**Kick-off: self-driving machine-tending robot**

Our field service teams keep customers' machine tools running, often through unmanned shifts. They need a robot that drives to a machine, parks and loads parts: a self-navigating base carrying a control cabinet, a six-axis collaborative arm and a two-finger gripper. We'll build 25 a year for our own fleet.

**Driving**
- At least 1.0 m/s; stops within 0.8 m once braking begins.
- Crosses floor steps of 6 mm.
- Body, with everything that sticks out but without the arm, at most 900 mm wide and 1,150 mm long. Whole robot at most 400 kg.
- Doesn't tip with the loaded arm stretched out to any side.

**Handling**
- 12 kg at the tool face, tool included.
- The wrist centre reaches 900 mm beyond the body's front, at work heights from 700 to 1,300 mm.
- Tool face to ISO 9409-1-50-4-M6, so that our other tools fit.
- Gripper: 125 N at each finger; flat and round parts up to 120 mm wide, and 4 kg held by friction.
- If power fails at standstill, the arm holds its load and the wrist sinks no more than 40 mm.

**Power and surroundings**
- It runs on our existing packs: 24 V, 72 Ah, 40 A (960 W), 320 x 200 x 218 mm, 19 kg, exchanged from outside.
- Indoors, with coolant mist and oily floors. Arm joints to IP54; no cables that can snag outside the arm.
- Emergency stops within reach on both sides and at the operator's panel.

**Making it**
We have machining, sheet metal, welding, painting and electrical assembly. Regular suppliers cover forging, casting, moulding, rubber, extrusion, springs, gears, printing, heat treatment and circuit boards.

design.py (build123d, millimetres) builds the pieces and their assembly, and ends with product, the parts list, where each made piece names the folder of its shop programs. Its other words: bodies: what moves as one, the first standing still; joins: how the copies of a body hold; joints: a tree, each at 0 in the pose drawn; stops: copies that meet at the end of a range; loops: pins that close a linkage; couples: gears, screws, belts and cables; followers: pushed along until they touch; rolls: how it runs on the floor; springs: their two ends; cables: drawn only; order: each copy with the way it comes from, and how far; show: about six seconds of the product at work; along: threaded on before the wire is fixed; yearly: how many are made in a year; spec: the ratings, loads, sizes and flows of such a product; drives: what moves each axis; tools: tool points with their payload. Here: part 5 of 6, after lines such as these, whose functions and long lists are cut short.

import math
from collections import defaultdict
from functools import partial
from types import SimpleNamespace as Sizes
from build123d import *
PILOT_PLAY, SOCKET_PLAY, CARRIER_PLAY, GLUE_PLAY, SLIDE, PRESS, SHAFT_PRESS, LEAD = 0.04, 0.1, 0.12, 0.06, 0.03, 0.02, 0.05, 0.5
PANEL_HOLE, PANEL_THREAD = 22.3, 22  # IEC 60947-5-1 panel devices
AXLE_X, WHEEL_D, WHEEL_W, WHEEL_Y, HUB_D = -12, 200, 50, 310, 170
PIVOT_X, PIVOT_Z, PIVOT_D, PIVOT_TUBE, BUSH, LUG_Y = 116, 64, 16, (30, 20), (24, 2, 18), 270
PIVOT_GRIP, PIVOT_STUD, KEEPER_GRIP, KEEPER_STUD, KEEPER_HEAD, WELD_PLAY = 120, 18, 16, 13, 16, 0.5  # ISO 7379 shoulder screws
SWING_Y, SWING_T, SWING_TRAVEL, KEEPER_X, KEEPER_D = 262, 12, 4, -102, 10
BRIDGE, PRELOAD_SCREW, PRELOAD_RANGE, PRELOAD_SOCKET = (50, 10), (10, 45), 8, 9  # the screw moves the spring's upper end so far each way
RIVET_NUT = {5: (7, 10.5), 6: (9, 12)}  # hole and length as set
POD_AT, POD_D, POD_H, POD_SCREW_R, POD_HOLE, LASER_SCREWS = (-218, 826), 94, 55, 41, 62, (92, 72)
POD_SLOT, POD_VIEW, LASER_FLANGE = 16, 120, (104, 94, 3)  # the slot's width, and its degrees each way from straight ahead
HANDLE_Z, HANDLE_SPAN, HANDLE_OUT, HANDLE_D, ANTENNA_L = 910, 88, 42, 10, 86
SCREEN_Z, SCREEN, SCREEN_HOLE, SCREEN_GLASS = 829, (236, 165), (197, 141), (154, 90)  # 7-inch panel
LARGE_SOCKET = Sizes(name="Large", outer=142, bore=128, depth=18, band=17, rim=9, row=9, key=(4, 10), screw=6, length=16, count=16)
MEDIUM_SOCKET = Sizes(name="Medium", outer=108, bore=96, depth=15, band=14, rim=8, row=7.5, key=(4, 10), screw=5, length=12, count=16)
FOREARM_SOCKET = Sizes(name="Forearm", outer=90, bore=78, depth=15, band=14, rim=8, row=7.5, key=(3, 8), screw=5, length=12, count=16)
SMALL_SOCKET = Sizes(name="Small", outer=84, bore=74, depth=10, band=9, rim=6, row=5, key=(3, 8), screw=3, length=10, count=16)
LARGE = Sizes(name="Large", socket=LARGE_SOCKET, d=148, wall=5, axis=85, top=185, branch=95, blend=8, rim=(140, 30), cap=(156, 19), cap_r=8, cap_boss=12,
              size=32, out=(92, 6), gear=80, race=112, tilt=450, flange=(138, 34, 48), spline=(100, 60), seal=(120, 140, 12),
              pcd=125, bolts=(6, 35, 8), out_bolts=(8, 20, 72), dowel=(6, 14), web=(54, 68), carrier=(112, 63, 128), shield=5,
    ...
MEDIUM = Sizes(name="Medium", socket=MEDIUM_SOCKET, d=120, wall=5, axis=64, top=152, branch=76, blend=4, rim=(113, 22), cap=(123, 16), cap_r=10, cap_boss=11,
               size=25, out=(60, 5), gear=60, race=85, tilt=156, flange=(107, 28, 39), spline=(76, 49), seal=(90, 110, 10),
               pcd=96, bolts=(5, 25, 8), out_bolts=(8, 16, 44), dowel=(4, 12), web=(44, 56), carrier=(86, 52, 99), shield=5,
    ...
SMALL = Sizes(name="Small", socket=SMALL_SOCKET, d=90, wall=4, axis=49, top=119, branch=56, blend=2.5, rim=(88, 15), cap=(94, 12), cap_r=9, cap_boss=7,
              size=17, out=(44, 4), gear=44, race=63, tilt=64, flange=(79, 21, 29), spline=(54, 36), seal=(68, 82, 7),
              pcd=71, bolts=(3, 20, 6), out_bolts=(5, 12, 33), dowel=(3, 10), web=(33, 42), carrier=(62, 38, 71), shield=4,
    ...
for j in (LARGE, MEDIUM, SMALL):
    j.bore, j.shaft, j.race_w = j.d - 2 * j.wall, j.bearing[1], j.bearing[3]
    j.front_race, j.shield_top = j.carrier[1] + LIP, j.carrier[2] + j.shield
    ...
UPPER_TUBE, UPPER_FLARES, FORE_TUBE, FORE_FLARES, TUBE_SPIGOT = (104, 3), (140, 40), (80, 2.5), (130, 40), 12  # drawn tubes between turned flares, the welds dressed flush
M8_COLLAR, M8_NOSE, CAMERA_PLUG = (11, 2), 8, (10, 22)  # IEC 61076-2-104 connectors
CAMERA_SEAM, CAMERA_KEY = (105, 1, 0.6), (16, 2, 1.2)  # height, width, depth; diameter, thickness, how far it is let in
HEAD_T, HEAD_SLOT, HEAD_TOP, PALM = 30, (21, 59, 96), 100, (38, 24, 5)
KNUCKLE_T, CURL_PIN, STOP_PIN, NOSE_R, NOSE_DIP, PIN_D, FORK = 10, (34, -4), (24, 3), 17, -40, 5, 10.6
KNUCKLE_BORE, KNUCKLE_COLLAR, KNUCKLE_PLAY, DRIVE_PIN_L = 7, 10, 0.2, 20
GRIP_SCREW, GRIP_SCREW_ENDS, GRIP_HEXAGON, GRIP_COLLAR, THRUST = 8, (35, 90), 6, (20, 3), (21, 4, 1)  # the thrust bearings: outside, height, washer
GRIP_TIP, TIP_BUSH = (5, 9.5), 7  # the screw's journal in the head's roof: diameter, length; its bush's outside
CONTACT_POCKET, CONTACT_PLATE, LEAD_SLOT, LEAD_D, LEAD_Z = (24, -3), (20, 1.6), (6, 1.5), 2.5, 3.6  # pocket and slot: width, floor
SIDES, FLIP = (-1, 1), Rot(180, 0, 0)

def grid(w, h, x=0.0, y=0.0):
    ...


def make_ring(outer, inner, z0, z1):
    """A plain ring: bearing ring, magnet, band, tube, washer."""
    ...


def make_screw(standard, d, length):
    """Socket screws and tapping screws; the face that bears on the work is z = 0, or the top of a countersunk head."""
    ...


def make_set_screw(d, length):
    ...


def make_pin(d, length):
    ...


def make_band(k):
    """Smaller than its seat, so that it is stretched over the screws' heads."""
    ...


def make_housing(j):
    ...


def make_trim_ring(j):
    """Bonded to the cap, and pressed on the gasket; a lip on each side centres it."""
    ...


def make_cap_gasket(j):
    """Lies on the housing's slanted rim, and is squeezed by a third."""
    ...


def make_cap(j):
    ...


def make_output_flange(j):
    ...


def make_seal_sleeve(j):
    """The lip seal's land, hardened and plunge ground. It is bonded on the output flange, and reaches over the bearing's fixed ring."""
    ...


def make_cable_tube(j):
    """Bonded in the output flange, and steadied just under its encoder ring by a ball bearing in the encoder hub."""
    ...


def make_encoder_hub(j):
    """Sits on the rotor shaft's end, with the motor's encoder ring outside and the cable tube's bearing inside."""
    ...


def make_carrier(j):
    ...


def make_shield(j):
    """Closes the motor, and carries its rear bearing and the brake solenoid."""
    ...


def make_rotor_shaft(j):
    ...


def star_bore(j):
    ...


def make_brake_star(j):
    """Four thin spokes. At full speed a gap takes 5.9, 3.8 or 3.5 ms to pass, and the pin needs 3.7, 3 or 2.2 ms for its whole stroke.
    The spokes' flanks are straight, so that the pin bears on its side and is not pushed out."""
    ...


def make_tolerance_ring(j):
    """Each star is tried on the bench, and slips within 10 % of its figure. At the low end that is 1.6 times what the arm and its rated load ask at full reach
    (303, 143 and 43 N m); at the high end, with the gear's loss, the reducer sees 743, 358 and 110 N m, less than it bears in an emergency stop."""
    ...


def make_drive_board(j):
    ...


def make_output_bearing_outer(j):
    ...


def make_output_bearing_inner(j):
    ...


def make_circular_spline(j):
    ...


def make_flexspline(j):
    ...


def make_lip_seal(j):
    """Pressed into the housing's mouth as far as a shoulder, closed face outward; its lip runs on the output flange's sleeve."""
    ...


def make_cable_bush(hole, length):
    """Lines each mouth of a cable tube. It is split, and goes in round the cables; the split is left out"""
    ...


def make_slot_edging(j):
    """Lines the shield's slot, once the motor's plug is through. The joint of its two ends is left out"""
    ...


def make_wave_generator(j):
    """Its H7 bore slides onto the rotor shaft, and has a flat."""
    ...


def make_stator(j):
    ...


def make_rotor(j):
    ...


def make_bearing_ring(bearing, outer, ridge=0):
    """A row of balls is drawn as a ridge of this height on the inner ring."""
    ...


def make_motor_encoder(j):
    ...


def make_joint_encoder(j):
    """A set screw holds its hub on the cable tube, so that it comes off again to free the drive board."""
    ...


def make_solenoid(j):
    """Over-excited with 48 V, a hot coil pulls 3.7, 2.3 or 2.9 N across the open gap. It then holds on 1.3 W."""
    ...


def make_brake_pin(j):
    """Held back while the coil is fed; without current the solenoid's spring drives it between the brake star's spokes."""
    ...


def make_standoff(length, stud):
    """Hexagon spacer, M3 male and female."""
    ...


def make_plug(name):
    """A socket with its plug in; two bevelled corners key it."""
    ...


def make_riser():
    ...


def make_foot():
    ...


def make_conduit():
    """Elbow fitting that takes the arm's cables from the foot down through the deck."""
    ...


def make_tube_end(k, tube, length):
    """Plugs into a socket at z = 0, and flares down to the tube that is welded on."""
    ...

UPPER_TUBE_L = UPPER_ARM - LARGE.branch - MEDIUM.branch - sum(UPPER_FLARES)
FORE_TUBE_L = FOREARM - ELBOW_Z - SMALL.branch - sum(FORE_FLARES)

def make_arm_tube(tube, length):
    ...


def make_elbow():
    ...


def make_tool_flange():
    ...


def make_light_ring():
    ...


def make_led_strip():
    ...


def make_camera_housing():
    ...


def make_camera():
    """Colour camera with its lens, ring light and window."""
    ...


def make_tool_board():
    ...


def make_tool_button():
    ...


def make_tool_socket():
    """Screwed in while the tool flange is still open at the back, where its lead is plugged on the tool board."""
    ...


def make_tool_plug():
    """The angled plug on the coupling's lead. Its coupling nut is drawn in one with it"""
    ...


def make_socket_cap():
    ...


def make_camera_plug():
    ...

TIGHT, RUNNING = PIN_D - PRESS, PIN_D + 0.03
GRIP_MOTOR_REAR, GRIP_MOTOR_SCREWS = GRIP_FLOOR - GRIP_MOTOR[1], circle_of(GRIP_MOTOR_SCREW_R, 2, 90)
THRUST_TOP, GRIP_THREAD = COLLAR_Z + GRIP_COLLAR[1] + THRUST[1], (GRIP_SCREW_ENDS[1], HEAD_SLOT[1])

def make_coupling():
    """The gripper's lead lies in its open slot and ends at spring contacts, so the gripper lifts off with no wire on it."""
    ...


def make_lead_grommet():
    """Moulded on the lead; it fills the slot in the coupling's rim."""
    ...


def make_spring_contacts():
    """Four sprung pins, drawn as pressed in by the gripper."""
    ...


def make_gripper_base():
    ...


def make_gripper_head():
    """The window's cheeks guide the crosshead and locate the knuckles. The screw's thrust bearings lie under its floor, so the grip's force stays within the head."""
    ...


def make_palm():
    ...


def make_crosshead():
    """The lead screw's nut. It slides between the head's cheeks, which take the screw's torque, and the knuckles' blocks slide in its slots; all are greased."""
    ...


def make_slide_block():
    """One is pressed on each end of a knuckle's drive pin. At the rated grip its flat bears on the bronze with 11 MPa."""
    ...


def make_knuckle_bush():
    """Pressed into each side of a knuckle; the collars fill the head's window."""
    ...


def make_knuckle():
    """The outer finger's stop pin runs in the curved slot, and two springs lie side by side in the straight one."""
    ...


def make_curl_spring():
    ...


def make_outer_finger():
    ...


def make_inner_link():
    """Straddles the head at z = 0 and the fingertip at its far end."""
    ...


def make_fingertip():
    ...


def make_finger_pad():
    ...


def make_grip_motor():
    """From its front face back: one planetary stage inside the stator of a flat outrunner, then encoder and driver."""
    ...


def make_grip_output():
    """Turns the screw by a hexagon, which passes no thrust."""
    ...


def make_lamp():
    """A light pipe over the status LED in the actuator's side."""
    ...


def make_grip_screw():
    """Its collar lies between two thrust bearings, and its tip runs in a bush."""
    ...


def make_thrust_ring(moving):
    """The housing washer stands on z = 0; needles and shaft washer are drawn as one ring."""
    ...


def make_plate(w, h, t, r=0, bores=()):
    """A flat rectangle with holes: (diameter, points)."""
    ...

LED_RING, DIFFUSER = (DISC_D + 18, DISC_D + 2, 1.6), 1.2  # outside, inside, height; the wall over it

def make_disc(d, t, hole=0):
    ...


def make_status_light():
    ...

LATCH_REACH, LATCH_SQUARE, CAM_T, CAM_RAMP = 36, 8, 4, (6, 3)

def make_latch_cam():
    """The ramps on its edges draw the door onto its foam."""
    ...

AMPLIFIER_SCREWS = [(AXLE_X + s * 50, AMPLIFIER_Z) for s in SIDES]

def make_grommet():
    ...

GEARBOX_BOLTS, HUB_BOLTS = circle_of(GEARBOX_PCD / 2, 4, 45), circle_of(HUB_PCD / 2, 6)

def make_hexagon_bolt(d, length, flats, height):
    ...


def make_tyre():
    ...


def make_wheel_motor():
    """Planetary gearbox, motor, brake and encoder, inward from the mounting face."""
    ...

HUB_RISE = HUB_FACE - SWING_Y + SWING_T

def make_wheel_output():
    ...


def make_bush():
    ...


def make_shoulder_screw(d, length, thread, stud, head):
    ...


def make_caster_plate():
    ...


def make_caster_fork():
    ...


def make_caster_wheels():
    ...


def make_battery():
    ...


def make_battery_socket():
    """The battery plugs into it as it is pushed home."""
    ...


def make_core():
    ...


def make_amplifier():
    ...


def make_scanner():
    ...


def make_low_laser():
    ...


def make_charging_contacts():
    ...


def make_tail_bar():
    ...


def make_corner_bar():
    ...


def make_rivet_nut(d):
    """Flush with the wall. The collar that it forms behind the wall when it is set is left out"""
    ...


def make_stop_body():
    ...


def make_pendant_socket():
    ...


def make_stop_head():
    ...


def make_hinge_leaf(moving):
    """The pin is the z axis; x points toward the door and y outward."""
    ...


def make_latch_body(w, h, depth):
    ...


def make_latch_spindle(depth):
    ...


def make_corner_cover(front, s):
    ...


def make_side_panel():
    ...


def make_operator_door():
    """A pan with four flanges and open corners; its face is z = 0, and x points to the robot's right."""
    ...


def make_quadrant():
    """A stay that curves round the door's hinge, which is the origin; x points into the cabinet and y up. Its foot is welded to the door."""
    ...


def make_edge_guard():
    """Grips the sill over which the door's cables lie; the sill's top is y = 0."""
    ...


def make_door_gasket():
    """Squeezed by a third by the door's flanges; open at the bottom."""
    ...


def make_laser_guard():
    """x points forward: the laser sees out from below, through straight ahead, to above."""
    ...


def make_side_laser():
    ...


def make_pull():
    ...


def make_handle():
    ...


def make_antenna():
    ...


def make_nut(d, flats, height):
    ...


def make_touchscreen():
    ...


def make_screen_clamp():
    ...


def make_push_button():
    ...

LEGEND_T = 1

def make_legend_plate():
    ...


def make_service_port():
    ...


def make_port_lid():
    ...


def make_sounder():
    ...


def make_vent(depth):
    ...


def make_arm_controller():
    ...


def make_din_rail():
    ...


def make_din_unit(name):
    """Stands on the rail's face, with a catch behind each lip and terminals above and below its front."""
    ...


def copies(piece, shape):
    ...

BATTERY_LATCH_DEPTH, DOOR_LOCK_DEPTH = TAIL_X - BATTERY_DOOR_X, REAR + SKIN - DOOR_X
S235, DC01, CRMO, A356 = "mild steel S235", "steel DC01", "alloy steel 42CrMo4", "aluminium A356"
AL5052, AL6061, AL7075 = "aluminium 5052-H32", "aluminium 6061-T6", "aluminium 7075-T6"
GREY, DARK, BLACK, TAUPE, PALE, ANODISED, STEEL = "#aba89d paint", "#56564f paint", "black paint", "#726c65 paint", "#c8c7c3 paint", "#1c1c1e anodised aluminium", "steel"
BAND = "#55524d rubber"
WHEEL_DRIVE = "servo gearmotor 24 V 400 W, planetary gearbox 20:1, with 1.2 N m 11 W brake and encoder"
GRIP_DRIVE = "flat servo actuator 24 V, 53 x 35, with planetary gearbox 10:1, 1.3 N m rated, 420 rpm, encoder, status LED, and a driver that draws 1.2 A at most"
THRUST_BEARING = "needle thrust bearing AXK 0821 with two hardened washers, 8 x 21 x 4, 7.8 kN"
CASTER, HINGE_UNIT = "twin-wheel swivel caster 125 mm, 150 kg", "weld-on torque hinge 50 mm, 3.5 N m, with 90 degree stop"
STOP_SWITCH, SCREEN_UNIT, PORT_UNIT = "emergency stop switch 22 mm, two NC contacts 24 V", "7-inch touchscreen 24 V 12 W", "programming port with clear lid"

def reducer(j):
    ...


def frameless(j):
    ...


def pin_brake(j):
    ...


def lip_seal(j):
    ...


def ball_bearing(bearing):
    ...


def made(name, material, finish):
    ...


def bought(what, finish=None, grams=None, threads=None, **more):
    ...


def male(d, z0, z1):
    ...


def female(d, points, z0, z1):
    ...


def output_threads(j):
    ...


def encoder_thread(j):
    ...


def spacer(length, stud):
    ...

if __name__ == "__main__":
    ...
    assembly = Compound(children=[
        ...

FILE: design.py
        *copies("Operator door", make_operator_door()),  # Operator door
        *copies("Door quadrant", make_quadrant()),  # Door quadrant
        *copies("Front corner cover", make_corner_cover(True, 1)),  # Front corner cover
        *copies("Right corner cover", make_corner_cover(False, -1)),  # Right corner cover
        *copies("Left corner cover", make_corner_cover(False, 1)),  # Left corner cover
        *copies("Side panel", make_side_panel()),  # Side panel
        *copies("Door gasket", make_door_gasket()),  # Door gasket
        *copies("Laser guard", make_laser_guard()),  # Laser guard
        *copies("Riser", make_riser()),  # Riser
        *copies("Foot", make_foot()),  # Foot
        *copies("Elbow", make_elbow()),  # Elbow
        *copies("Upper arm root", make_tube_end(LARGE_SOCKET, UPPER_TUBE, UPPER_FLARES[0])),  # Upper arm root
        *copies("Upper arm tube", make_arm_tube(UPPER_TUBE, UPPER_TUBE_L)),  # Upper arm tube
        *copies("Upper arm end", make_tube_end(MEDIUM_SOCKET, UPPER_TUBE, UPPER_FLARES[1])),  # Upper arm end
        *copies("Forearm root", make_tube_end(FOREARM_SOCKET, FORE_TUBE, FORE_FLARES[0])),  # Forearm root
        *copies("Forearm tube", make_arm_tube(FORE_TUBE, FORE_TUBE_L)),  # Forearm tube
        *copies("Forearm end", make_tube_end(SMALL_SOCKET, FORE_TUBE, FORE_FLARES[1])),  # Forearm end
        *copies("Large housing", make_housing(LARGE)),  # Large housing
        *copies("Large cap", make_cap(LARGE)),  # Large cap
        *copies("Large trim ring", make_trim_ring(LARGE)),  # Large trim ring
        *copies("Large output flange", make_output_flange(LARGE)),  # Large output flange
        *copies("Large seal sleeve", make_seal_sleeve(LARGE)),  # Large seal sleeve
        *copies("Large cable tube", make_cable_tube(LARGE)),  # Large cable tube
        *copies("Large carrier", make_carrier(LARGE)),  # Large carrier
        *copies("Large shield", make_shield(LARGE)),  # Large shield
        *copies("Large rotor shaft", make_rotor_shaft(LARGE)),  # Large rotor shaft
        *copies("Large encoder hub", make_encoder_hub(LARGE)),  # Large encoder hub
        *copies("Large brake star", make_brake_star(LARGE)),  # Large brake star
        *copies("Large cap gasket", make_cap_gasket(LARGE)),  # Large cap gasket
        *copies("Large tolerance ring", make_tolerance_ring(LARGE)),  # Large tolerance ring
        *copies("Large drive board", make_drive_board(LARGE)),  # Large drive board
        *copies("Large output bearing outer ring", make_output_bearing_outer(LARGE)),  # Large output bearing outer ring
        *copies("Large circular spline", make_circular_spline(LARGE)),  # Large circular spline
        *copies("Large output bearing inner ring", make_output_bearing_inner(LARGE)),  # Large output bearing inner ring
        *copies("Large flexspline", make_flexspline(LARGE)),  # Large flexspline
        *copies("Large wave generator", make_wave_generator(LARGE)),  # Large wave generator
        *copies("Large stator", make_stator(LARGE)),  # Large stator
        *copies("Large rotor", make_rotor(LARGE)),  # Large rotor
        *copies("Large lip seal", make_lip_seal(LARGE)),  # Large lip seal
        *copies("Large cable bush", make_cable_bush(LARGE.tube_bore, 6)),  # Large cable bush
        *copies("Large slot edging", make_slot_edging(LARGE)),  # Large slot edging
        *copies("Large bearing outer ring", make_bearing_ring(LARGE.bearing, True, 2)),  # Large bearing outer ring
        *copies("Large bearing inner ring", make_bearing_ring(LARGE.bearing, False, 2)),  # Large bearing inner ring
        *copies("Large tube bearing outer ring", make_bearing_ring(LARGE.steady, True, 1)),  # Large tube bearing outer ring
        *copies("Large tube bearing inner ring", make_bearing_ring(LARGE.steady, False, 1)),  # Large tube bearing inner ring
        *copies("Large brake solenoid", make_solenoid(LARGE)),  # Large brake solenoid
        *copies("Large brake pin", make_brake_pin(LARGE)),  # Large brake pin
        *copies("Large motor encoder", make_motor_encoder(LARGE)),  # Large motor encoder
        *copies("Large joint encoder", make_joint_encoder(LARGE)),  # Large joint encoder
        *copies("Large standoff", make_standoff(LARGE.standoff, 10)),  # Large standoff
        *copies("Large cap post", make_standoff(LARGE.post, 8)),  # Large cap post
        *copies("Medium housing", make_housing(MEDIUM)),  # Medium housing
        *copies("Medium cap", make_cap(MEDIUM)),  # Medium cap
        *copies("Medium trim ring", make_trim_ring(MEDIUM)),  # Medium trim ring
        *copies("Medium output flange", make_output_flange(MEDIUM)),  # Medium output flange
        *copies("Medium seal sleeve", make_seal_sleeve(MEDIUM)),  # Medium seal sleeve
        *copies("Medium cable tube", make_cable_tube(MEDIUM)),  # Medium cable tube
        *copies("Medium carrier", make_carrier(MEDIUM)),  # Medium carrier
        *copies("Medium shield", make_shield(MEDIUM)),  # Medium shield
        *copies("Medium rotor shaft", make_rotor_shaft(MEDIUM)),  # Medium rotor shaft
        *copies("Medium encoder hub", make_encoder_hub(MEDIUM)),  # Medium encoder hub
        *copies("Medium brake star", make_brake_star(MEDIUM)),  # Medium brake star
        *copies("Medium cap gasket", make_cap_gasket(MEDIUM)),  # Medium cap gasket
        *copies("Medium tolerance ring", make_tolerance_ring(MEDIUM)),  # Medium tolerance ring
        *copies("Medium drive board", make_drive_board(MEDIUM)),  # Medium drive board
        *copies("Medium output bearing outer ring", make_output_bearing_outer(MEDIUM)),  # Medium output bearing outer ring
        *copies("Medium circular spline", make_circular_spline(MEDIUM)),  # Medium circular spline
        *copies("Medium output bearing inner ring", make_output_bearing_inner(MEDIUM)),  # Medium output bearing inner ring
        *copies("Medium flexspline", make_flexspline(MEDIUM)),  # Medium flexspline
        *copies("Medium wave generator", make_wave_generator(MEDIUM)),  # Medium wave generator
        *copies("Medium stator", make_stator(MEDIUM)),  # Medium stator
        *copies("Medium rotor", make_rotor(MEDIUM)),  # Medium rotor
        *copies("Medium lip seal", make_lip_seal(MEDIUM)),  # Medium lip seal
        *copies("Medium cable bush", make_cable_bush(MEDIUM.tube_bore, 6)),  # Medium cable bush
        *copies("Medium slot edging", make_slot_edging(MEDIUM)),  # Medium slot edging
        *copies("Medium bearing outer ring", make_bearing_ring(MEDIUM.bearing, True)),  # Medium bearing outer ring
        *copies("Medium bearing inner ring", make_bearing_ring(MEDIUM.bearing, False)),  # Medium bearing inner ring
        *copies("Medium tube bearing outer ring", make_bearing_ring(MEDIUM.steady, True, 1)),  # Medium tube bearing outer ring
        *copies("Medium tube bearing inner ring", make_bearing_ring(MEDIUM.steady, False, 1)),  # Medium tube bearing inner ring
        *copies("Medium brake solenoid", make_solenoid(MEDIUM)),  # Medium brake solenoid
        *copies("Medium brake pin", make_brake_pin(MEDIUM)),  # Medium brake pin
        *copies("Medium motor encoder", make_motor_encoder(MEDIUM)),  # Medium motor encoder
        *copies("Medium joint encoder", make_joint_encoder(MEDIUM)),  # Medium joint encoder
        *copies("Medium standoff", make_standoff(MEDIUM.standoff, 10)),  # Medium standoff
        *copies("Medium cap post", make_standoff(MEDIUM.post, 8)),  # Medium cap post
        *copies("Small housing", make_housing(SMALL)),  # Small housing
        *copies("Small cap", make_cap(SMALL)),  # Small cap
        *copies("Small trim ring", make_trim_ring(SMALL)),  # Small trim ring
        *copies("Small output flange", make_output_flange(SMALL)),  # Small output flange
        *copies("Small seal sleeve", make_seal_sleeve(SMALL)),  # Small seal sleeve
        *copies("Small cable tube", make_cable_tube(SMALL)),  # Small cable tube
        *copies("Small carrier", make_carrier(SMALL)),  # Small carrier
        *copies("Small shield", make_shield(SMALL)),  # Small shield
        *copies("Small rotor shaft", make_rotor_shaft(SMALL)),  # Small rotor shaft
        *copies("Small encoder hub", make_encoder_hub(SMALL)),  # Small encoder hub
        *copies("Small brake star", make_brake_star(SMALL)),  # Small brake star
        *copies("Small cap gasket", make_cap_gasket(SMALL)),  # Small cap gasket
        *copies("Small tolerance ring", make_tolerance_ring(SMALL)),  # Small tolerance ring
        *copies("Small drive board", make_drive_board(SMALL)),  # Small drive board
        *copies("Small output bearing outer ring", make_output_bearing_outer(SMALL)),  # Small output bearing outer ring
        *copies("Small circular spline", make_circular_spline(SMALL)),  # Small circular spline
        *copies("Small output bearing inner ring", make_output_bearing_inner(SMALL)),  # Small output bearing inner ring
        *copies("Small flexspline", make_flexspline(SMALL)),  # Small flexspline

        *copies("Small wave generator", make_wave_generator(SMALL)),  # Small wave generator
        *copies("Small stator", make_stator(SMALL)),  # Small stator
        *copies("Small rotor", make_rotor(SMALL)),  # Small rotor
        *copies("Small lip seal", make_lip_seal(SMALL)),  # Small lip seal
        *copies("Small cable bush", make_cable_bush(SMALL.tube_bore, 6)),  # Small cable bush
        *copies("Small slot edging", make_slot_edging(SMALL)),  # Small slot edging
        *copies("Small bearing outer ring", make_bearing_ring(SMALL.bearing, True)),  # Small bearing outer ring
        *copies("Small bearing inner ring", make_bearing_ring(SMALL.bearing, False)),  # Small bearing inner ring
        *copies("Small tube bearing outer ring", make_bearing_ring(SMALL.steady, True, 1)),  # Small tube bearing outer ring
        *copies("Small tube bearing inner ring", make_bearing_ring(SMALL.steady, False, 1)),  # Small tube bearing inner ring
        *copies("Small brake solenoid", make_solenoid(SMALL)),  # Small brake solenoid
        *copies("Small brake pin", make_brake_pin(SMALL)),  # Small brake pin
        *copies("Small motor encoder", make_motor_encoder(SMALL)),  # Small motor encoder
        *copies("Small joint encoder", make_joint_encoder(SMALL)),  # Small joint encoder
        *copies("Small standoff", make_standoff(SMALL.standoff, 10)),  # Small standoff
        *copies("Small cap post", make_standoff(SMALL.post, 8)),  # Small cap post
        *copies("Large band", make_band(LARGE_SOCKET)),  # Large band
        *copies("Medium band", make_band(MEDIUM_SOCKET)),  # Medium band
        *copies("Forearm band", make_band(FOREARM_SOCKET)),  # Forearm band
        *copies("Small band", make_band(SMALL_SOCKET)),  # Small band
        *copies("Tool flange", make_tool_flange()),  # Tool flange
        *copies("Light ring", make_light_ring()),  # Light ring
        *copies("Camera housing", make_camera_housing()),  # Camera housing
        *copies("Gripper coupling", make_coupling()),  # Gripper coupling
        *copies("Gripper base", make_gripper_base()),  # Gripper base
        *copies("Gripper head", make_gripper_head()),  # Gripper head
        *copies("Outer finger", make_outer_finger()),  # Outer finger
        *copies("Inner link", make_inner_link()),  # Inner link
        *copies("Fingertip", make_fingertip()),  # Fingertip
        *copies("Knuckle", make_knuckle()),  # Knuckle
        *copies("Curl spring", make_curl_spring()),  # Curl spring
        *copies("Palm", make_palm()),  # Palm
        *copies("Crosshead", make_crosshead()),  # Crosshead
        *copies("Slide block", make_slide_block()),  # Slide block
        *copies("Knuckle bush", make_knuckle_bush()),  # Knuckle bush
        *copies("Finger pad", make_finger_pad()),  # Finger pad
        *copies("Power plug", make_plug("Power plug")),  # Power plug
        *copies("Wrist power plug", make_plug("Wrist power plug")),  # Wrist power plug
        *copies("Data plug", make_plug("Data plug")),  # Data plug
        *copies("Brake plug", make_plug("Brake plug")),  # Brake plug
        *copies("Large motor plug", make_plug("Large motor plug")),  # Large motor plug
        *copies("Motor plug", make_plug("Motor plug")),  # Motor plug
        *copies("LED strip", make_led_strip()),  # LED strip
        *copies("Finger pivot", make_pin(PIN_D, HEAD_T)),  # Finger pivot
        *copies("Conduit elbow", make_conduit()),  # Conduit elbow
        *copies("Camera", make_camera()),  # Camera
        *copies("Tool board", make_tool_board()),  # Tool board
        *copies("Teach button", make_tool_button()),  # Teach button
        *copies("Tool plug", make_tool_plug()),  # Tool plug
        *copies("Tool socket", make_tool_socket()),  # Tool socket
        *copies("Socket cap", make_socket_cap()),  # Socket cap
        *copies("Camera plug", make_camera_plug()),  # Camera plug
        *copies("Camera key", make_disc(*CAMERA_KEY[:2])),  # Camera key
        *copies("Spring contacts", make_spring_contacts()),  # Spring contacts
        *copies("Contact plate", make_disc(*CONTACT_PLATE)),  # Contact plate
        *copies("Lead grommet", make_lead_grommet()),  # Lead grommet
        *copies("Drive pin", make_pin(PIN_D, DRIVE_PIN_L)),  # Drive pin
        *copies("Drive pin bush", make_ring(KNUCKLE_BORE + SHAFT_PRESS, RUNNING, 0, KNUCKLE_T)),  # Drive pin bush
        *copies("Screw bush", make_ring(TIP_BUSH + SHAFT_PRESS, GRIP_TIP[0] + 0.06, 0, HEAD_TOP - HEAD_SLOT[2])),  # Screw bush
        *copies("Thrust bearing washer", make_thrust_ring(False)),  # Thrust bearing washer
        *copies("Thrust bearing needles", make_thrust_ring(True)),  # Thrust bearing needles
        *copies("Gripper motor output", make_grip_output()),  # Gripper motor output
        *copies("Gripper lamp", make_lamp()),  # Gripper lamp
        *copies("Gripper motor", make_grip_motor()),  # Gripper motor
        *copies("Gripper screw", make_grip_screw()),  # Gripper screw
        *copies("Wheel motor", make_wheel_motor()),  # Wheel motor
        *copies("Wheel motor output", make_wheel_output()),  # Wheel motor output
        *copies("Tyre", make_tyre()),  # Tyre
        *copies("Pivot bush", make_bush()),  # Pivot bush
        *copies("Set screw M3x4", make_set_screw(3, 4)),  # Set screw M3x4
        *copies("Pivot screw", make_shoulder_screw(PIVOT_D, PIVOT_GRIP, 12, PIVOT_STUD, 24)),  # Pivot screw
        *copies("Keeper screw", make_shoulder_screw(KEEPER_D, KEEPER_GRIP, 8, KEEPER_STUD, KEEPER_HEAD)),  # Keeper screw
        *copies("Caster plate", make_caster_plate()),  # Caster plate
        *copies("Caster fork", make_caster_fork()),  # Caster fork
        *copies("Caster wheels", make_caster_wheels()),  # Caster wheels
        *copies("Battery", make_battery()),  # Battery
        *copies("Battery socket", make_battery_socket()),  # Battery socket
        *copies("Rivet nut M5", make_rivet_nut(5)),  # Rivet nut M5
        *copies("Rivet nut M6", make_rivet_nut(6)),  # Rivet nut M6
        *copies("Nut M3", make_nut(3, 5.5, 2.4)),  # Nut M3
        *copies("Navigation core", make_core()),  # Navigation core
        *copies("Wheel amplifier", make_amplifier()),  # Wheel amplifier
        *copies("Safety scanner", make_scanner()),  # Safety scanner
        *copies("Low laser", make_low_laser()),  # Low laser
        *copies("Side laser", make_side_laser()),  # Side laser
        *copies("Charging contacts", make_charging_contacts()),  # Charging contacts
        *copies("Tail sensor bar", make_tail_bar()),  # Tail sensor bar
        *copies("Corner sensor bar", make_corner_bar()),  # Corner sensor bar
        *copies("Status light", make_status_light()),  # Status light
        *copies("Stop button", make_stop_body()),  # Stop button
        *copies("Stop button head", make_stop_head()),  # Stop button head
        *copies("Pendant socket", make_pendant_socket()),  # Pendant socket
        *copies("Green button", make_push_button()),  # Green button
        *copies("Yellow button", make_push_button()),  # Yellow button
        *copies("Red button", make_push_button()),  # Red button
        *copies("Panel nut", make_nut(PANEL_THREAD, 27, 5)),  # Panel nut
        *copies("Legend plate", make_legend_plate()),  # Legend plate
        *copies("Stop disc", make_disc(64, LEGEND_T, PANEL_HOLE)),  # Stop disc
        *copies("Touchscreen", make_touchscreen()),  # Touchscreen
        *copies("Touchscreen glass", make_plate(*SCREEN_GLASS, 1)),  # Touchscreen glass
        *copies("Screen clamp", make_screen_clamp()),  # Screen clamp
        *copies("Service port", make_service_port()),  # Service port
        *copies("Service port lid", make_port_lid()),  # Service port lid
        *copies("Sounder", make_sounder()),  # Sounder
        *copies("Hinge base", make_hinge_leaf(False)),  # Hinge base
        *copies("Hinge leaf", make_hinge_leaf(True)),  # Hinge leaf
        *copies("Battery latch", make_latch_body(30, 92, BATTERY_LATCH_DEPTH)),  # Battery latch
        *copies("Battery latch spindle", make_latch_spindle(BATTERY_LATCH_DEPTH)),  # Battery latch spindle
        *copies("Door lock", make_latch_body(44, 52, DOOR_LOCK_DEPTH)),  # Door lock
        *copies("Door lock spindle", make_latch_spindle(DOOR_LOCK_DEPTH)),  # Door lock spindle
        *copies("Latch cam", make_latch_cam()),  # Latch cam
        *copies("Recessed pull", make_pull()),  # Recessed pull
        *copies("Guard handle", make_handle()),  # Guard handle
        *copies("Antenna", make_antenna()),  # Antenna
        *copies("Antenna nut", make_nut(6, 10, 5.2)),  # Antenna nut
        *copies("Nut M5", make_nut(5, 8, 4.7)),  # Nut M5
        *copies("Nut M10", make_nut(10, 16, 8.4)),  # Nut M10
        *copies("Hexagon bolt M10x45", make_hexagon_bolt(*PRELOAD_SCREW, 16, 6.4)),  # Hexagon bolt M10x45
        *copies("Nut M4", make_nut(4, 7, 3.2)),  # Nut M4
        *copies("Grommet", make_grommet()),  # Grommet
        *copies("Edge guard", make_edge_guard()),  # Edge guard
        *copies("Filter fan", make_vent(60)),  # Filter fan
        *copies("Outlet filter", make_vent(22)),  # Outlet filter
        *copies("Arm controller", make_arm_controller()),  # Arm controller
        *copies("DIN rail", make_din_rail()),  # DIN rail
        *copies("Main breaker", make_din_unit("Main breaker")),  # Main breaker
        *copies("Control breaker", make_din_unit("Control breaker")),  # Control breaker
        *copies("Contactor", make_din_unit("Contactor")),  # Contactor
        *copies("DC converter", make_din_unit("DC converter")),  # DC converter
        *copies("Terminal strip", make_din_unit("Terminal strip")),  # Terminal strip
        *copies("Machine PLC", make_din_unit("Machine PLC")),  # Machine PLC
        *copies("Safety PLC", make_din_unit("Safety PLC")),  # Safety PLC
        *copies("Ethernet switch", make_din_unit("Ethernet switch")),  # Ethernet switch
        *copies("Remote gateway", make_din_unit("Remote gateway")),  # Remote gateway
        *copies("Button screw M3x6", make_screw("ISO7380", 3, 6)),  # Button screw M3x6
        *copies("Button screw M4x12", make_screw("ISO7380", 4, 12)),  # Button screw M4x12
        *copies("Button screw M5x10", make_screw("ISO7380", 5, 10)),  # Button screw M5x10
        *copies("Button screw M5x12", make_screw("ISO7380", 5, 12)),  # Button screw M5x12
        *copies("Button screw M5x16", make_screw("ISO7380", 5, 16)),  # Button screw M5x16
        *copies("Button screw M5x8", make_screw("ISO7380", 5, 8)),  # Button screw M5x8
        *copies("Button screw M6x10", make_screw("ISO7380", 6, 10)),  # Button screw M6x10
        *copies("Button screw M6x16", make_screw("ISO7380", 6, 16)),  # Button screw M6x16
        *copies("Cap screw M10x25", make_screw("ISO4762", 10, 25)),  # Cap screw M10x25
        *copies("Cap screw M10x80", make_screw("ISO4762", 10, 80)),  # Cap screw M10x80
        *copies("Cap screw M3x20", make_screw("ISO4762", 3, 20)),  # Cap screw M3x20
        *copies("Cap screw M3x6", make_screw("ISO4762", 3, 6)),  # Cap screw M3x6
        *copies("Cap screw M3x8", make_screw("ISO4762", 3, 8)),  # Cap screw M3x8
        *copies("Cap screw M4x14", make_screw("ISO4762", 4, 14)),  # Cap screw M4x14
        *copies("Cap screw M4x30", make_screw("ISO4762", 4, 30)),  # Cap screw M4x30
        *copies("Cap screw M5x12", make_screw("ISO4762", 5, 12)),  # Cap screw M5x12
        *copies("Cap screw M5x25", make_screw("ISO4762", 5, 25)),  # Cap screw M5x25
        *copies("Cap screw M6x20", make_screw("ISO4762", 6, 20)),  # Cap screw M6x20
        *copies("Cap screw M6x35", make_screw("ISO4762", 6, 35)),  # Cap screw M6x35
        *copies("Cap screw M8x12", make_screw("ISO4762", 8, 12)),  # Cap screw M8x12
        *copies("Cap screw M8x16", make_screw("ISO4762", 8, 16)),  # Cap screw M8x16
        *copies("Cap screw M8x20", make_screw("ISO4762", 8, 20)),  # Cap screw M8x20
        *copies("Countersunk screw M3x10", make_screw("ISO10642", 3, 10)),  # Countersunk screw M3x10
        *copies("Countersunk screw M3x8", make_screw("ISO10642", 3, 8)),  # Countersunk screw M3x8
        *copies("Countersunk screw M4x12", make_screw("ISO10642", 4, 12)),  # Countersunk screw M4x12
        *copies("Countersunk screw M5x12", make_screw("ISO10642", 5, 12)),  # Countersunk screw M5x12
        *copies("Countersunk screw M5x16", make_screw("ISO10642", 5, 16)),  # Countersunk screw M5x16
        *copies("Countersunk screw M6x12", make_screw("ISO10642", 6, 12)),  # Countersunk screw M6x12
        *copies("Countersunk screw M6x16", make_screw("ISO10642", 6, 16)),  # Countersunk screw M6x16
        *copies("Countersunk screw M6x20", make_screw("ISO10642", 6, 20)),  # Countersunk screw M6x20
        *copies("Countersunk screw M6x65", make_screw("ISO10642", 6, 65)),  # Countersunk screw M6x65
        *copies("Dowel 3x8", make_pin(3, 8)),  # Dowel 3x8
        *copies("Dowel 3x10", make_pin(3, 10)),  # Dowel 3x10
        *copies("Dowel 4x10", make_pin(4, 10)),  # Dowel 4x10
        *copies("Dowel 4x12", make_pin(4, 12)),  # Dowel 4x12
        *copies("Dowel 5x24", make_pin(5, 24)),  # Dowel 5x24
        *copies("Dowel 5x8", make_pin(5, 8)),  # Dowel 5x8
        *copies("Dowel 6x12", make_pin(6, 12)),  # Dowel 6x12
        *copies("Dowel 6x14", make_pin(6, 14)),  # Dowel 6x14
        *copies("Dowel 6x40", make_pin(6, 40)),  # Dowel 6x40
        *copies("Skin screw M5x8", make_screw("ISO7380", 5, 8)),  # Skin screw M5x8
        *copies("Tapping screw 2.9x13", make_screw("TAPPING", 2.9, 13)),  # Tapping screw 2.9x13
    ])

product = {
    "name": "Mobile manipulator",
    "yearly": 25,
    "pieces": {
        "Battery tray": made("Battery tray", S235, BLACK),
        "Core tray": made("Core tray", S235, BLACK),
        "Scanner tray": made("Scanner tray", S235, BLACK),
        "Chassis wall": made("Chassis wall", S235, BLACK),
        "Tail frame": made("Tail frame", S235, BLACK),
        "Bulkhead": made("Bulkhead", S235, BLACK),
        "Pivot lug": made("Pivot lug", S235, BLACK),
        "Keeper lug": made("Keeper lug", S235, BLACK),
        "Pivot boss": made("Pivot boss", S235, BLACK),
        "Battery guide": made("Battery guide", S235, BLACK),
        "Spring bridge": made("Spring bridge", S235, BLACK),
        "Rear shelf": made("Rear shelf", S235, BLACK),
        "Front shelf": made("Front shelf", S235, BLACK),
        "Slot ceiling": made("Slot ceiling", S235, BLACK),
        "Stop plate": made("Stop plate", S235, GREY),
        "Stop collar": made("Stop collar", S235, GREY),
        "Pendant plate": made("Pendant plate", S235, BLACK),
        "Side frame": made("Side frame", S235, BLACK),
        "Load bar": made("Load bar", S235, BLACK),
        "Nose tab": made("Nose tab", S235, BLACK),
        "Swing arm": made("Swing arm", S235, BLACK),
        "Pivot tube": made("Pivot tube", S235, BLACK),
        "Spring pad": made("Spring pad", S235, BLACK),
        "Spring seat": made("Spring seat", "acetal (POM)", "black plastic"),
        "Spring plate": made("Spring plate", "free-cutting steel 11SMnPb30", "zinc steel"),
        "Wheel spring": made("Wheel spring", "spring steel", "blackened steel"),
        "Wheel hub": made("Wheel hub", AL6061, "aluminium"),
        "Base lid": made("Base lid", AL5052, GREY),
        "Upper front skin": made("Upper front skin", AL5052, GREY),
        "Lower front skin": made("Lower front skin", AL5052, GREY),
        "Right rear skin": made("Right rear skin", AL5052, GREY),
        "Left rear skin": made("Left rear skin", AL5052, GREY),
        "Side skin": made("Side skin", AL5052, DARK),
        "Light disc": made("Light disc", AL5052, DARK),
        "Light bezel": made("Light bezel", "PA12", "#f3e9ee plastic"),
        "Service hatch": made("Service hatch", AL5052, GREY),
        "Door buffer": made("Door buffer", "foam", "black rubber"),
        "Hinge bar": made("Hinge bar", S235, GREY),
        "Handle plate": made("Handle plate", S235, GREY),
        "Battery door": made("Battery door", DC01, GREY),
        "Sole plate": made("Sole plate", S235, GREY),
        "Side post": made("Side post", S235, GREY),
        "End post": made("End post", S235, GREY),
        "Backplate stay": made("Backplate stay", S235, GREY),
        "Cover tab": made("Cover tab", S235, GREY),
        "Side beam": made("Side beam", S235, GREY),
        "Roof plate": made("Roof plate", S235, GREY),
        "Arm pad": made("Arm pad", S235, GREY),
        "Cross beam": made("Cross beam", S235, GREY),
        "Pad beam": made("Pad beam", S235, GREY),
        "Gusset": made("Gusset", S235, GREY),
        "Backplate": made("Backplate", "galvanised steel DX51D", "zinc steel"),
        "Accessory rail": made("Accessory rail", "aluminium 6063-T6", "aluminium"),
        "Deck": made("Deck", AL6061, "#474b52 paint"),
        "Rear cover": made("Rear cover", DC01, GREY),
        "Front cover": made("Front cover", DC01, GREY),
        "Operator door": made("Operator door", DC01, GREY),
        "Door quadrant": made("Door quadrant", S235, GREY),
        "Front corner cover": made("Front corner cover", DC01, GREY),
        "Right corner cover": made("Right corner cover", DC01, GREY),
        "Left corner cover": made("Left corner cover", DC01, GREY),
        "Side panel": made("Side panel", DC01, GREY),
        "Door gasket": made("Door gasket", "foam", "black rubber"),
        "Laser guard": made("Laser guard", "PA12", GREY),
        "Riser": made("Riser", AL6061, PALE),
        "Foot": made("Foot", AL6061, PALE),
        "Elbow": made("Elbow", A356, PALE),
        "Upper arm root": made("Upper arm root", AL6061, TAUPE),
        "Upper arm tube": made("Upper arm tube", AL6061, TAUPE),
        "Upper arm end": made("Upper arm end", AL6061, TAUPE),
        "Forearm root": made("Forearm root", AL6061, TAUPE),
        "Forearm tube": made("Forearm tube", AL6061, TAUPE),
        "Forearm end": made("Forearm end", AL6061, TAUPE),
        "Large housing": made("Large housing", A356, TAUPE),
        "Large cap": made("Large cap", "PA12", TAUPE),
        "Large trim ring": made("Large trim ring", "PA12", "#e2dfd8 plastic"),
        "Large output flange": made("Large output flange", AL7075, "aluminium"),
        "Large seal sleeve": made("Large seal sleeve", "stainless steel 420", "stainless steel"),
        "Large cable tube": made("Large cable tube", "stainless steel 304", "stainless steel"),
        "Large carrier": made("Large carrier", AL6061, "aluminium"),
        "Large shield": made("Large shield", AL6061, "aluminium"),
        "Large rotor shaft": made("Large rotor shaft", CRMO, "steel"),
        "Large encoder hub": made("Large encoder hub", AL6061, "aluminium"),
        "Large brake star": made("Large brake star", CRMO, "blackened steel"),
        "Large cap gasket": made("Large cap gasket", "foam", "black rubber"),
        "Large tolerance ring": bought(f"tolerance ring {LARGE.shaft - 1} x {star_bore(LARGE)}, slips at {LARGE.slip} N m within 10 %", STEEL, 3),
        "Large drive board": made("Large drive board", "FR4", "green plastic"),
        "Large output bearing outer ring": bought(reducer(LARGE), STEEL, LARGE.grams[0]),
        "Large circular spline": bought(reducer(LARGE), "blackened steel", LARGE.grams[1]),
        "Large output bearing inner ring": bought(reducer(LARGE), STEEL, LARGE.grams[2], output_threads(LARGE)),
        "Large flexspline": bought(reducer(LARGE), STEEL, LARGE.grams[3]),
        "Large wave generator": bought(reducer(LARGE), STEEL, LARGE.grams[4]),
        "Large stator": bought(frameless(LARGE), "copper", LARGE.grams[5]),
        "Large rotor": bought(frameless(LARGE), "blackened steel", LARGE.grams[6]),
        "Large lip seal": bought(lip_seal(LARGE), "black rubber", 55, material="rubber NBR"),
        "Large cable bush": bought(f"split nylon cable bush for a {LARGE.tube_bore:g} mm hole", "white plastic", material="PA6"),
        "Large slot edging": bought("nylon grommet strip, cut to length", "white plastic", material="PA6"),
        "Large bearing outer ring": bought(ball_bearing(LARGE.bearing), STEEL, 16),
        "Large bearing inner ring": bought(ball_bearing(LARGE.bearing), STEEL, 10),
        "Large tube bearing outer ring": bought(ball_bearing(LARGE.steady), STEEL, 4),
        "Large tube bearing inner ring": bought(ball_bearing(LARGE.steady), STEEL, 2),
        "Large brake solenoid": bought(pin_brake(LARGE), STEEL, 32),
        "Large brake pin": bought(pin_brake(LARGE), "blackened steel", 3),
        "Large motor encoder": bought(f"magnetic encoder ring {LARGE.ring} x {LARGE.hub} x 3", "black plastic", 10),
        "Large joint encoder": bought(f"absolute magnetic encoder ring {LARGE.tube[0] + 10} x {LARGE.tube[0]} x 3 on a hub", "black plastic", 10, encoder_thread(LARGE)),
        "Large standoff": bought(f"hexagon spacer M3 x {LARGE.standoff}, male and female", "brass", 2, spacer(LARGE.standoff, 10)),
        "Large cap post": bought(f"hexagon spacer M3 x {LARGE.post}, male and female", "zinc steel", 18, spacer(LARGE.post, 8)),
        "Medium housing": made("Medium housing", A356, TAUPE),
        "Medium cap": made("Medium cap", "PA12", TAUPE),
        "Medium trim ring": made("Medium trim ring", "PA12", "#e2dfd8 plastic"),
        "Medium output flange": made("Medium output flange", AL7075, "aluminium"),
        "Medium seal sleeve": made("Medium seal sleeve", "stainless steel 420", "stainless steel"),
        "Medium cable tube": made("Medium cable tube", "stainless steel 304", "stainless steel"),
        "Medium carrier": made("Medium carrier", AL6061, "aluminium"),
        "Medium shield": made("Medium shield", AL6061, "aluminium"),
        "Medium rotor shaft": made("Medium rotor shaft", CRMO, "steel"),
        "Medium encoder hub": made("Medium encoder hub", AL6061, "aluminium"),
        "Medium brake star": made("Medium brake star", CRMO, "blackened steel"),
        "Medium cap gasket": made("Medium cap gasket", "foam", "black rubber"),
        "Medium tolerance ring": bought(f"tolerance ring {MEDIUM.shaft - 1} x {star_bore(MEDIUM)}, slips at {MEDIUM.slip} N m within 10 %", STEEL, 2),
        "Medium drive board": made("Medium drive board", "FR4", "green plastic"),
        "Medium output bearing outer ring": bought(reducer(MEDIUM), STEEL, MEDIUM.grams[0]),
        "Medium circular spline": bought(reducer(MEDIUM), "blackened steel", MEDIUM.grams[1]),
        "Medium output bearing inner ring": bought(reducer(MEDIUM), STEEL, MEDIUM.grams[2], output_threads(MEDIUM)),
        "Medium flexspline": bought(reducer(MEDIUM), STEEL, MEDIUM.grams[3]),
        "Medium wave generator": bought(reducer(MEDIUM), STEEL, MEDIUM.grams[4]),
        "Medium stator": bought(frameless(MEDIUM), "copper", MEDIUM.grams[5]),
        "Medium rotor": bought(frameless(MEDIUM), "blackened steel", MEDIUM.grams[6]),
        "Medium lip seal": bought(lip_seal(MEDIUM), "black rubber", 34, material="rubber NBR"),
        "Medium cable bush": bought(f"split nylon cable bush for a {MEDIUM.tube_bore:g} mm hole", "white plastic", material="PA6"),
        "Medium slot edging": bought("nylon grommet strip, cut to length", "white plastic", material="PA6"),
        "Medium bearing outer ring": bought("BEARING 6805"),
        "Medium bearing inner ring": bought("BEARING 6805"),
        "Medium tube bearing outer ring": bought(ball_bearing(MEDIUM.steady), STEEL, 3),
        "Medium tube bearing inner ring": bought(ball_bearing(MEDIUM.steady), STEEL, 1),
        "Medium brake solenoid": bought(pin_brake(MEDIUM), STEEL, 21),
        "Medium brake pin": bought(pin_brake(MEDIUM), "blackened steel", 2),
        "Medium motor encoder": bought(f"magnetic encoder ring {MEDIUM.ring} x {MEDIUM.hub} x 3", "black plastic", 8),
        "Medium joint encoder": bought(f"absolute magnetic encoder ring {MEDIUM.tube[0] + 10} x {MEDIUM.tube[0]} x 3 on a hub", "black plastic", 8, encoder_thread(MEDIUM)),
        "Medium standoff": bought(f"hexagon spacer M3 x {MEDIUM.standoff}, male and female", "brass", 2, spacer(MEDIUM.standoff, 10)),
        "Medium cap post": bought(f"hexagon spacer M3 x {MEDIUM.post}, male and female", "zinc steel", 14, spacer(MEDIUM.post, 8)),
        "Small housing": made("Small housing", A356, TAUPE),
        "Small cap": made("Small cap", "PA12", TAUPE),
        "Small trim ring": made("Small trim ring", "PA12", "#e2dfd8 plastic"),
        "Small output flange": made("Small output flange", AL7075, "aluminium"),
        "Small seal sleeve": made("Small seal sleeve", "stainless steel 420", "stainless steel"),
        "Small cable tube": made("Small cable tube", "stainless steel 304", "stainless steel"),
        "Small carrier": made("Small carrier", AL6061, "aluminium"),
        "Small shield": made("Small shield", AL6061, "aluminium"),
        "Small rotor shaft": made("Small rotor shaft", CRMO, "steel"),
        "Small encoder hub": made("Small encoder hub", AL6061, "aluminium"),
        "Small brake star": made("Small brake star", CRMO, "blackened steel"),
        "Small cap gasket": made("Small cap gasket", "foam", "black rubber"),
        "Small tolerance ring": bought(f"tolerance ring {SMALL.shaft - 1} x {star_bore(SMALL)}, slips at {SMALL.slip} N m within 10 %", STEEL, 2),
        "Small drive board": made("Small drive board", "FR4", "green plastic"),
        "Small output bearing outer ring": bought(reducer(SMALL), STEEL, SMALL.grams[0]),
        "Small circular spline": bought(reducer(SMALL), "blackened steel", SMALL.grams[1]),
        "Small output bearing inner ring": bought(reducer(SMALL), STEEL, SMALL.grams[2], output_threads(SMALL)),
        "Small flexspline": bought(reducer(SMALL), STEEL, SMALL.grams[3]),
        "Small wave generator": bought(reducer(SMALL), STEEL, SMALL.grams[4]),
        "Small stator": bought(frameless(SMALL), "copper", SMALL.grams[5]),
        "Small rotor": bought(frameless(SMALL), "blackened steel", SMALL.grams[6]),
        "Small lip seal": bought(lip_seal(SMALL), "black rubber", 14, material="rubber NBR"),
        "Small cable bush": bought(f"split nylon cable bush for a {SMALL.tube_bore:g} mm hole", "white plastic", material="PA6"),
        "Small slot edging": bought("nylon grommet strip, cut to length", "white plastic", material="PA6"),
        "Small bearing outer ring": bought("BEARING 6803"),
        "Small bearing inner ring": bought("BEARING 6803"),
        "Small tube bearing outer ring": bought(ball_bearing(SMALL.steady), STEEL, 2),
        "Small tube bearing inner ring": bought(ball_bearing(SMALL.steady), STEEL, 1),
        "Small brake solenoid": bought(pin_brake(SMALL), STEEL, 11),
        "Small brake pin": bought(pin_brake(SMALL), "blackened steel", 2),
        "Small motor encoder": bought(f"magnetic encoder ring {SMALL.ring} x {SMALL.hub} x 3", "black plastic", 4),
        "Small joint encoder": bought(f"absolute magnetic encoder ring {SMALL.tube[0] + 10} x {SMALL.tube[0]} x 3 on a hub", "black plastic", 5, encoder_thread(SMALL)),
        "Small standoff": bought(f"hexagon spacer M3 x {SMALL.standoff}, male and female", "brass", 2, spacer(SMALL.standoff, 10)),
        "Small cap post": bought(f"hexagon spacer M3 x {SMALL.post}, male and female", "zinc steel", 11, spacer(SMALL.post, 8)),
        "Large band": made("Large band", "rubber NBR", BAND),
        "Medium band": made("Medium band", "rubber NBR", BAND),
        "Forearm band": made("Forearm band", "rubber NBR", BAND),
        "Small band": made("Small band", "rubber NBR", BAND),
        "Tool flange": made("Tool flange", AL6061, PALE),
        "Light ring": made("Light ring", "acrylic", "#cfdcff plastic"),
        "Camera housing": made("Camera housing", "PA12", PALE),
        "Gripper coupling": made("Gripper coupling", AL6061, "#1b1f86 anodised aluminium"),
        "Gripper base": made("Gripper base", AL6061, "#12142e anodised aluminium"),
        "Gripper head": made("Gripper head", AL6061, ANODISED),
        "Outer finger": made("Outer finger", AL6061, ANODISED),
        "Inner link": made("Inner link", AL6061, ANODISED),
        "Fingertip": made("Fingertip", AL6061, ANODISED),
        "Knuckle": made("Knuckle", AL7075, "aluminium"),
        "Curl spring": made("Curl spring", "stainless steel 304", "stainless steel"),
        "Palm": made("Palm", AL6061, "aluminium"),
        "Crosshead": made("Crosshead", "phosphor bronze", "bronze"),
        "Slide block": made("Slide block", CRMO, "blackened steel"),
        "Knuckle bush": made("Knuckle bush", "phosphor bronze", "bronze"),
        "Gripper screw": made("Gripper screw", CRMO, "blackened steel") | {"threads": male(GRIP_SCREW, *GRIP_THREAD)},
        "Finger pad": made("Finger pad", "rubber NBR", "black rubber"),
        "Power plug": bought("keyed two-pole plug and socket XT30, 15 A, 30 A peak", "#e0b020 plastic", 2),
        "Wrist power plug": bought("keyed two-pole latching plug and socket, 2.5 mm pitch, 8 A", "black plastic", 1),
        "Data plug": bought("keyed six-pole latching plug and socket, 1.25 mm pitch, 1 A a pole", "white plastic", 0.5),
        "Brake plug": bought("keyed two-pole latching plug and socket, 1.25 mm pitch, 1 A", "white plastic", 0.3),
        "Large motor plug": bought("keyed three-pole plug and socket MR60, 30 A, 60 A peak", "#e0b020 plastic", 8),
        "Motor plug": bought("keyed three-pole plug and socket MR30, 15 A, 30 A peak", "#e0b020 plastic", 3),
        "LED strip": bought("flexible RGB LED strip 24 V 2 W, 8 mm, self-adhesive", "white plastic", 4),
        "Finger pivot": bought("hardened dowel pin ISO 8734, 5 x 30", STEEL, 5),
        "Conduit elbow": bought("cable elbow fitting M20", "black plastic", 40, male(20, 0, -12)),
        "Camera": bought("5 MP colour camera 5 V 2 W with lens and ring light", "black plastic", 110),
        "Tool board": bought("tool I/O module, 48 V bus and standby rail in, 24 V 1.5 A and 5 V 1 A out", "green plastic", 25),
        "Teach button": bought("sealed push button M8, 24 V", "black plastic", 3, male(8, 0, -12)),
        "Tool socket": bought("keyed M8 panel socket, 24 V 1.5 A, with a plugged lead", "zinc steel", 6, male(8, 0, -12) + male(8, M8_NOSE, M8_COLLAR[1])),
        "Tool plug": bought("keyed M8 angled plug, 24 V 1.5 A, on a lead", "#15174a plastic", 8, female(8, [(0, 0)], M8_COLLAR[1], M8_NOSE + 1)),
        "Socket cap": bought("M8 sealing cap", "brass", 4, female(8, [(0, 0)], M8_COLLAR[1], M8_NOSE + 1)),
        "Camera key": bought("self-adhesive membrane key 16 mm, 24 V, with a plugged tail", "black plastic", 1),
        "Camera plug": bought("keyed M8 straight plug on a data lead", "black plastic", 5, female(8, [(0, 0)], M8_COLLAR[1], M8_NOSE + 1)),
        "Spring contacts": bought("four-pole spring contact block, 24 V 2 A, 1 mm stroke", "black plastic", 5),
        "Contact plate": bought("contact plate with four gilt ring pads, 24 V 2 A, plugged on the actuator's rear", "green plastic", 1),
        "Lead grommet": bought("slide-in strain relief for a 2.5 mm lead", "black rubber", 1, material="rubber NBR"),
        "Drive pin": bought("hardened dowel pin ISO 8734, 5 x 20", STEEL, 3),
        "Drive pin bush": bought("wrapped PTFE-lined bush ISO 3547, 5 x 7 x 10", "bronze", 1.4),
        "Screw bush": bought("wrapped PTFE-lined bush ISO 3547, 5 x 7 x 4", "bronze", 0.6),
        "Thrust bearing washer": bought(THRUST_BEARING, STEEL, 2),
        "Thrust bearing needles": bought(THRUST_BEARING, STEEL, 4),
        "Gripper lamp": bought("light pipe 5 mm", "#3350ff plastic", 0.3, material="PC"),
        "Gripper motor": bought(GRIP_DRIVE, STEEL, 190, female(3, GRIP_MOTOR_SCREWS, 0, -6)),
        "Gripper motor output": bought(GRIP_DRIVE, STEEL, 17),
        "Wheel motor": bought(WHEEL_DRIVE, "black paint", 5200, female(6, GEARBOX_BOLTS, 0, -12)),
        "Wheel motor output": bought(WHEEL_DRIVE, STEEL, 700, female(6, HUB_BOLTS, HUB_RISE, HUB_RISE - 12)),
        "Tyre": bought("polyurethane tread 200 x 50 x 170, for bonding", "#b5282a rubber", 650),
        "Pivot bush": bought("flanged bronze bush 16 x 20 x 20", "bronze", 28),
        "Set screw M3x4": bought("ISO4026 M3x4"),
        "Pivot screw": bought("shoulder screw ISO 7379 16 x 120, M12", "blackened steel", 240, male(12, -PIVOT_GRIP, -PIVOT_GRIP - PIVOT_STUD)),
        "Keeper screw": bought("shoulder screw ISO 7379 10 x 16, M8", "blackened steel", 24, male(8, -KEEPER_GRIP, -KEEPER_GRIP - KEEPER_STUD)),
        "Caster plate": bought(CASTER, "zinc steel", 550),
        "Caster fork": bought(CASTER, "zinc steel", 600),
        "Caster wheels": bought(CASTER, "#c9b82a rubber", 800),
        "Battery": bought("lithium-ion battery 24 V 72 Ah 40 A with protection, thermistor, fuse and two handles", "black plastic", 19000),
        "Battery socket": bought("floating blind-mate connector 24 V 60 A", "black plastic", 110),
        "Rivet nut M5": bought("blind rivet nut M5, knurled, small head", "zinc steel", 1.3, female(5, [(0, 0)], -4, -RIVET_NUT[5][1])),
        "Rivet nut M6": bought("blind rivet nut M6, knurled, small head", "zinc steel", 2.6, female(6, [(0, 0)], -4, -RIVET_NUT[6][1])),
        "Nut M3": bought("ISO4032 M3"),
        "Navigation core": bought("navigation computer 24 V 60 W with gyroscope, power switch, safety relays and fused outputs", "black paint", 4500),
        "Wheel amplifier": bought("servo amplifier 24 V 20 A, 60 A peak, with safe torque off, and a separate 24 V 1 A input for its logic and brake output, with a brake release input", "aluminium", 500, female(5, [(x - AXLE_X, 0) for x, z in AMPLIFIER_SCREWS], 0, 10)),
        "Safety scanner": bought("safety laser scanner 24 V 5 W, 240 degrees", "black plastic", 1300),
        "Low laser": bought("laser scanner 24 V 4 W, low front", "black plastic", 250),
        "Side laser": bought("laser scanner 24 V 4 W with flange", "black plastic", 300, female(3, grid(*LASER_SCREWS), 0, -LASER_FLANGE[2])),
        "Charging contacts": bought("charging contact block 30 V 40 A", "copper", 250),
        "Tail sensor bar": bought("time-of-flight sensor bar 24 V 1 W, 310 mm", "black plastic", 90),
        "Corner sensor bar": bought("time-of-flight sensor bar 24 V 1 W, 150 mm", "black plastic", 60),
        "Status light": bought("RGB LED ring 24 V 4 W, {} x {} x {}, self-adhesive".format(*LED_RING), "white plastic", 16),
        "Stop button": bought(STOP_SWITCH, "#e8b71c plastic", 45, male(22, 0, -42)),
        "Stop button head": bought(STOP_SWITCH, "#d8281e plastic", 15),
        "Pendant socket": bought("panel socket 22 mm for a drive pendant, 24 V", "black plastic", 25, male(22, 0, -25)),
        "Green button": bought("illuminated push button 22 mm, 24 V, green", "#1f9a55 plastic", 30, male(22, 0, -42)),
        "Yellow button": bought("illuminated push button 22 mm, 24 V, yellow", "#e5bd35 plastic", 30, male(22, 0, -42)),
        "Red button": bought("illuminated push button 22 mm, 24 V, red", "#d8281e plastic", 30, male(22, 0, -42)),
        "Panel nut": bought("lock ring M22 x 1 for panel devices", "black plastic", 4, female(22, [(0, 0)], 0, 5)),
        "Legend plate": bought("legend plate for 22 mm buttons", "white plastic", 2),
        "Stop disc": bought("yellow disc for 22 mm stop buttons", "#e8b71c plastic", 4),
        "Touchscreen": bought(SCREEN_UNIT, "black plastic", 1250),
        "Touchscreen glass": bought(SCREEN_UNIT, "#dcd98a plastic", 35),
        "Screen clamp": bought("panel mounting clip for touchscreens", "zinc steel", 8),
        "Service port": bought(PORT_UNIT, "#8d8c8a plastic", 180),
        "Service port lid": bought(PORT_UNIT, "clear", 25),
        "Sounder": bought("panel sounder 22 mm, 24 V 0.5 W", "#d5d3cb plastic", 50, male(22, 0, -25), inside="black plastic"),
        "Hinge base": bought(HINGE_UNIT, "zinc steel", 18, material=S235),
        "Hinge leaf": bought(HINGE_UNIT, "steel", 12, material=S235),
        "Battery latch": bought("quarter-turn latch with friction ring, long plate", "black plastic", 40, male(22, 0, 0.2 - BATTERY_LATCH_DEPTH)),
        "Battery latch spindle": bought("quarter-turn latch with friction ring, long plate", "black plastic", 20, female(5, [(0, 0)], -BATTERY_LATCH_DEPTH - CAM_T, 5 - BATTERY_LATCH_DEPTH)),
        "Door lock": bought("quarter-turn latch with friction ring, square plate", "#dddcd6 plastic", 50, male(22, 0, 0.2 - DOOR_LOCK_DEPTH)),
        "Door lock spindle": bought("quarter-turn latch with friction ring, square plate", "blackened steel", 28, female(5, [(0, 0)], -DOOR_LOCK_DEPTH - CAM_T, 5 - DOOR_LOCK_DEPTH)),
        "Latch cam": bought("steel cam for a quarter-turn latch, 36 mm, with run-on edges", "zinc steel", 22),
        "Recessed pull": bought("snap-in recessed pull 98 x 62", "black plastic", 30, material="ABS"),

        "Guard handle": bought("bow handle 88 x 42, M5", "#dad8d0 paint", 35, female(5, [(s * HANDLE_SPAN / 2, 0) for s in SIDES], 0, 12)),
        "Antenna": bought("dual-band whip antenna with bulkhead socket", "black plastic", 20, male(6, 0, -12)),
        "Antenna nut": bought("ISO4032 M6"),
        "Nut M5": bought("ISO4032 M5"),
        "Nut M10": bought("ISO4032 M10"),
        "Hexagon bolt M10x45": bought("ISO4017 M10x45"),
        "Nut M4": bought("ISO4032 M4"),
        "Grommet": bought("cable grommet for a 14 mm hole in 6 mm plate", "black rubber", 2, material="rubber EPDM"),
        "Edge guard": bought("self-gripping edge guard for 2 mm sheet", "black rubber", 5, material="rubber EPDM"),
        "Filter fan": bought("snap-in filter fan 24 V 5 W, 125 mm", "#b9b8b0 plastic", 450, material="ABS"),
        "Outlet filter": bought("snap-in outlet filter, 125 mm", "#b9b8b0 plastic", 150, material="ABS"),
        "Arm controller": bought("arm controller 22 to 60 V in, 48 V 13 A bus with brake shunt and monitored standstill; a separate 24 V input feeds its logic and a 46 V 2 A standby rail", "#3a3a3c paint", 14000),
        "DIN rail": bought("top-hat rail EN 60715 35 x 7.5", "zinc steel", 120),
        "Main breaker": bought("two-pole DC circuit breaker 40 A, rail clip", "white plastic", 260, material="PA6"),
        "Control breaker": bought("DC circuit breaker 16 A, one pole and return, rail clip", "white plastic", 130, material="PA6"),
        "Contactor": bought("safety contactor 50 A DC, coil 24 V 5 W, rail clip", "#4a4a4c plastic", 550, material="PA6"),
        "DC converter": bought("DC converter 18 to 36 V in, 24 V 10 A out, rail clip", "aluminium", 700, material="PA6"),
        "Terminal strip": bought("fused terminal strip 24 V 10 A, rail clip", "grey plastic", 200, material="PA6"),
        "Machine PLC": bought("machine PLC 24 V 7 W, rail clip", "black plastic", 600, material="PA6"),
        "Safety PLC": bought("safety PLC 24 V 6 W, rail clip", "#d9b31c plastic", 400, material="PA6"),
        "Ethernet switch": bought("Ethernet switch 24 V 4 W, rail clip", "#2d5d8f plastic", 300, material="PA6"),
        "Remote gateway": bought("WLAN and cellular gateway 24 V 6 W, rail clip", "grey plastic", 280, material="PA6"),
        "Button screw M3x6": bought("ISO7380 M3x6", "stainless steel"),
        "Button screw M4x12": bought("ISO7380 M4x12", "stainless steel"),
        "Button screw M5x10": bought("ISO7380 M5x10", "stainless steel"),
        "Button screw M5x12": bought("ISO7380 M5x12", "stainless steel"),
        "Button screw M5x16": bought("ISO7380 M5x16", "stainless steel"),
        "Button screw M5x8": bought("ISO7380 M5x8", "stainless steel"),
        "Button screw M6x10": bought("ISO7380 M6x10", "stainless steel"),
        "Button screw M6x16": bought("ISO7380 M6x16", "stainless steel"),
        "Cap screw M10x25": bought("ISO4762 M10x25"),
        "Cap screw M10x80": bought("ISO4762 M10x80", "stainless steel"),
        "Cap screw M3x20": bought("ISO4762 M3x20"),
        "Cap screw M3x6": bought("ISO4762 M3x6"),
        "Cap screw M3x8": bought("ISO4762 M3x8"),
        "Cap screw M4x14": bought("ISO4762 M4x14"),
        "Cap screw M4x30": bought("ISO4762 M4x30"),
        "Cap screw M5x12": bought("ISO4762 M5x12"),
        "Cap screw M5x25": bought("ISO4762 M5x25"),
        "Cap screw M6x20": bought("ISO4762 M6x20"),
        "Cap screw M6x35": bought("ISO4762 M6x35"),
        "Cap screw M8x12": bought("ISO4762 M8x12"),
        "Cap screw M8x16": bought("ISO4762 M8x16"),
        "Cap screw M8x20": bought("ISO4762 M8x20"),
        "Countersunk screw M3x10": bought("ISO10642 M3x10"),
        "Countersunk screw M3x8": bought("ISO10642 M3x8"),
        "Countersunk screw M4x12": bought("ISO10642 M4x12"),
        "Countersunk screw M5x12": bought("ISO10642 M5x12"),
        "Countersunk screw M5x16": bought("ISO10642 M5x16"),
        "Countersunk screw M6x12": bought("ISO10642 M6x12"),
        "Countersunk screw M6x16": bought("ISO10642 M6x16"),
        "Countersunk screw M6x20": bought("ISO10642 M6x20", "stainless steel"),
        "Countersunk screw M6x65": bought("ISO10642 M6x65", "stainless steel"),
        "Dowel 3x8": bought("ISO2338 3x8"),
        "Dowel 3x10": bought("ISO2338 3x10"),
        "Dowel 4x10": bought("ISO2338 4x10"),
        "Dowel 4x12": bought("ISO2338 4x12"),
        "Dowel 5x24": bought("ISO2338 5x24"),
        "Dowel 5x8": bought("ISO2338 5x8"),
        "Dowel 6x12": bought("ISO2338 6x12"),
        "Dowel 6x14": bought("ISO2338 6x14"),
        "Dowel 6x40": bought("ISO2338 6x40"),
        "Skin screw M5x8": bought("ISO7380 M5x8", "blackened steel"),
        "Tapping screw 2.9x13": bought("TAPPING 2.9x13"),
    },
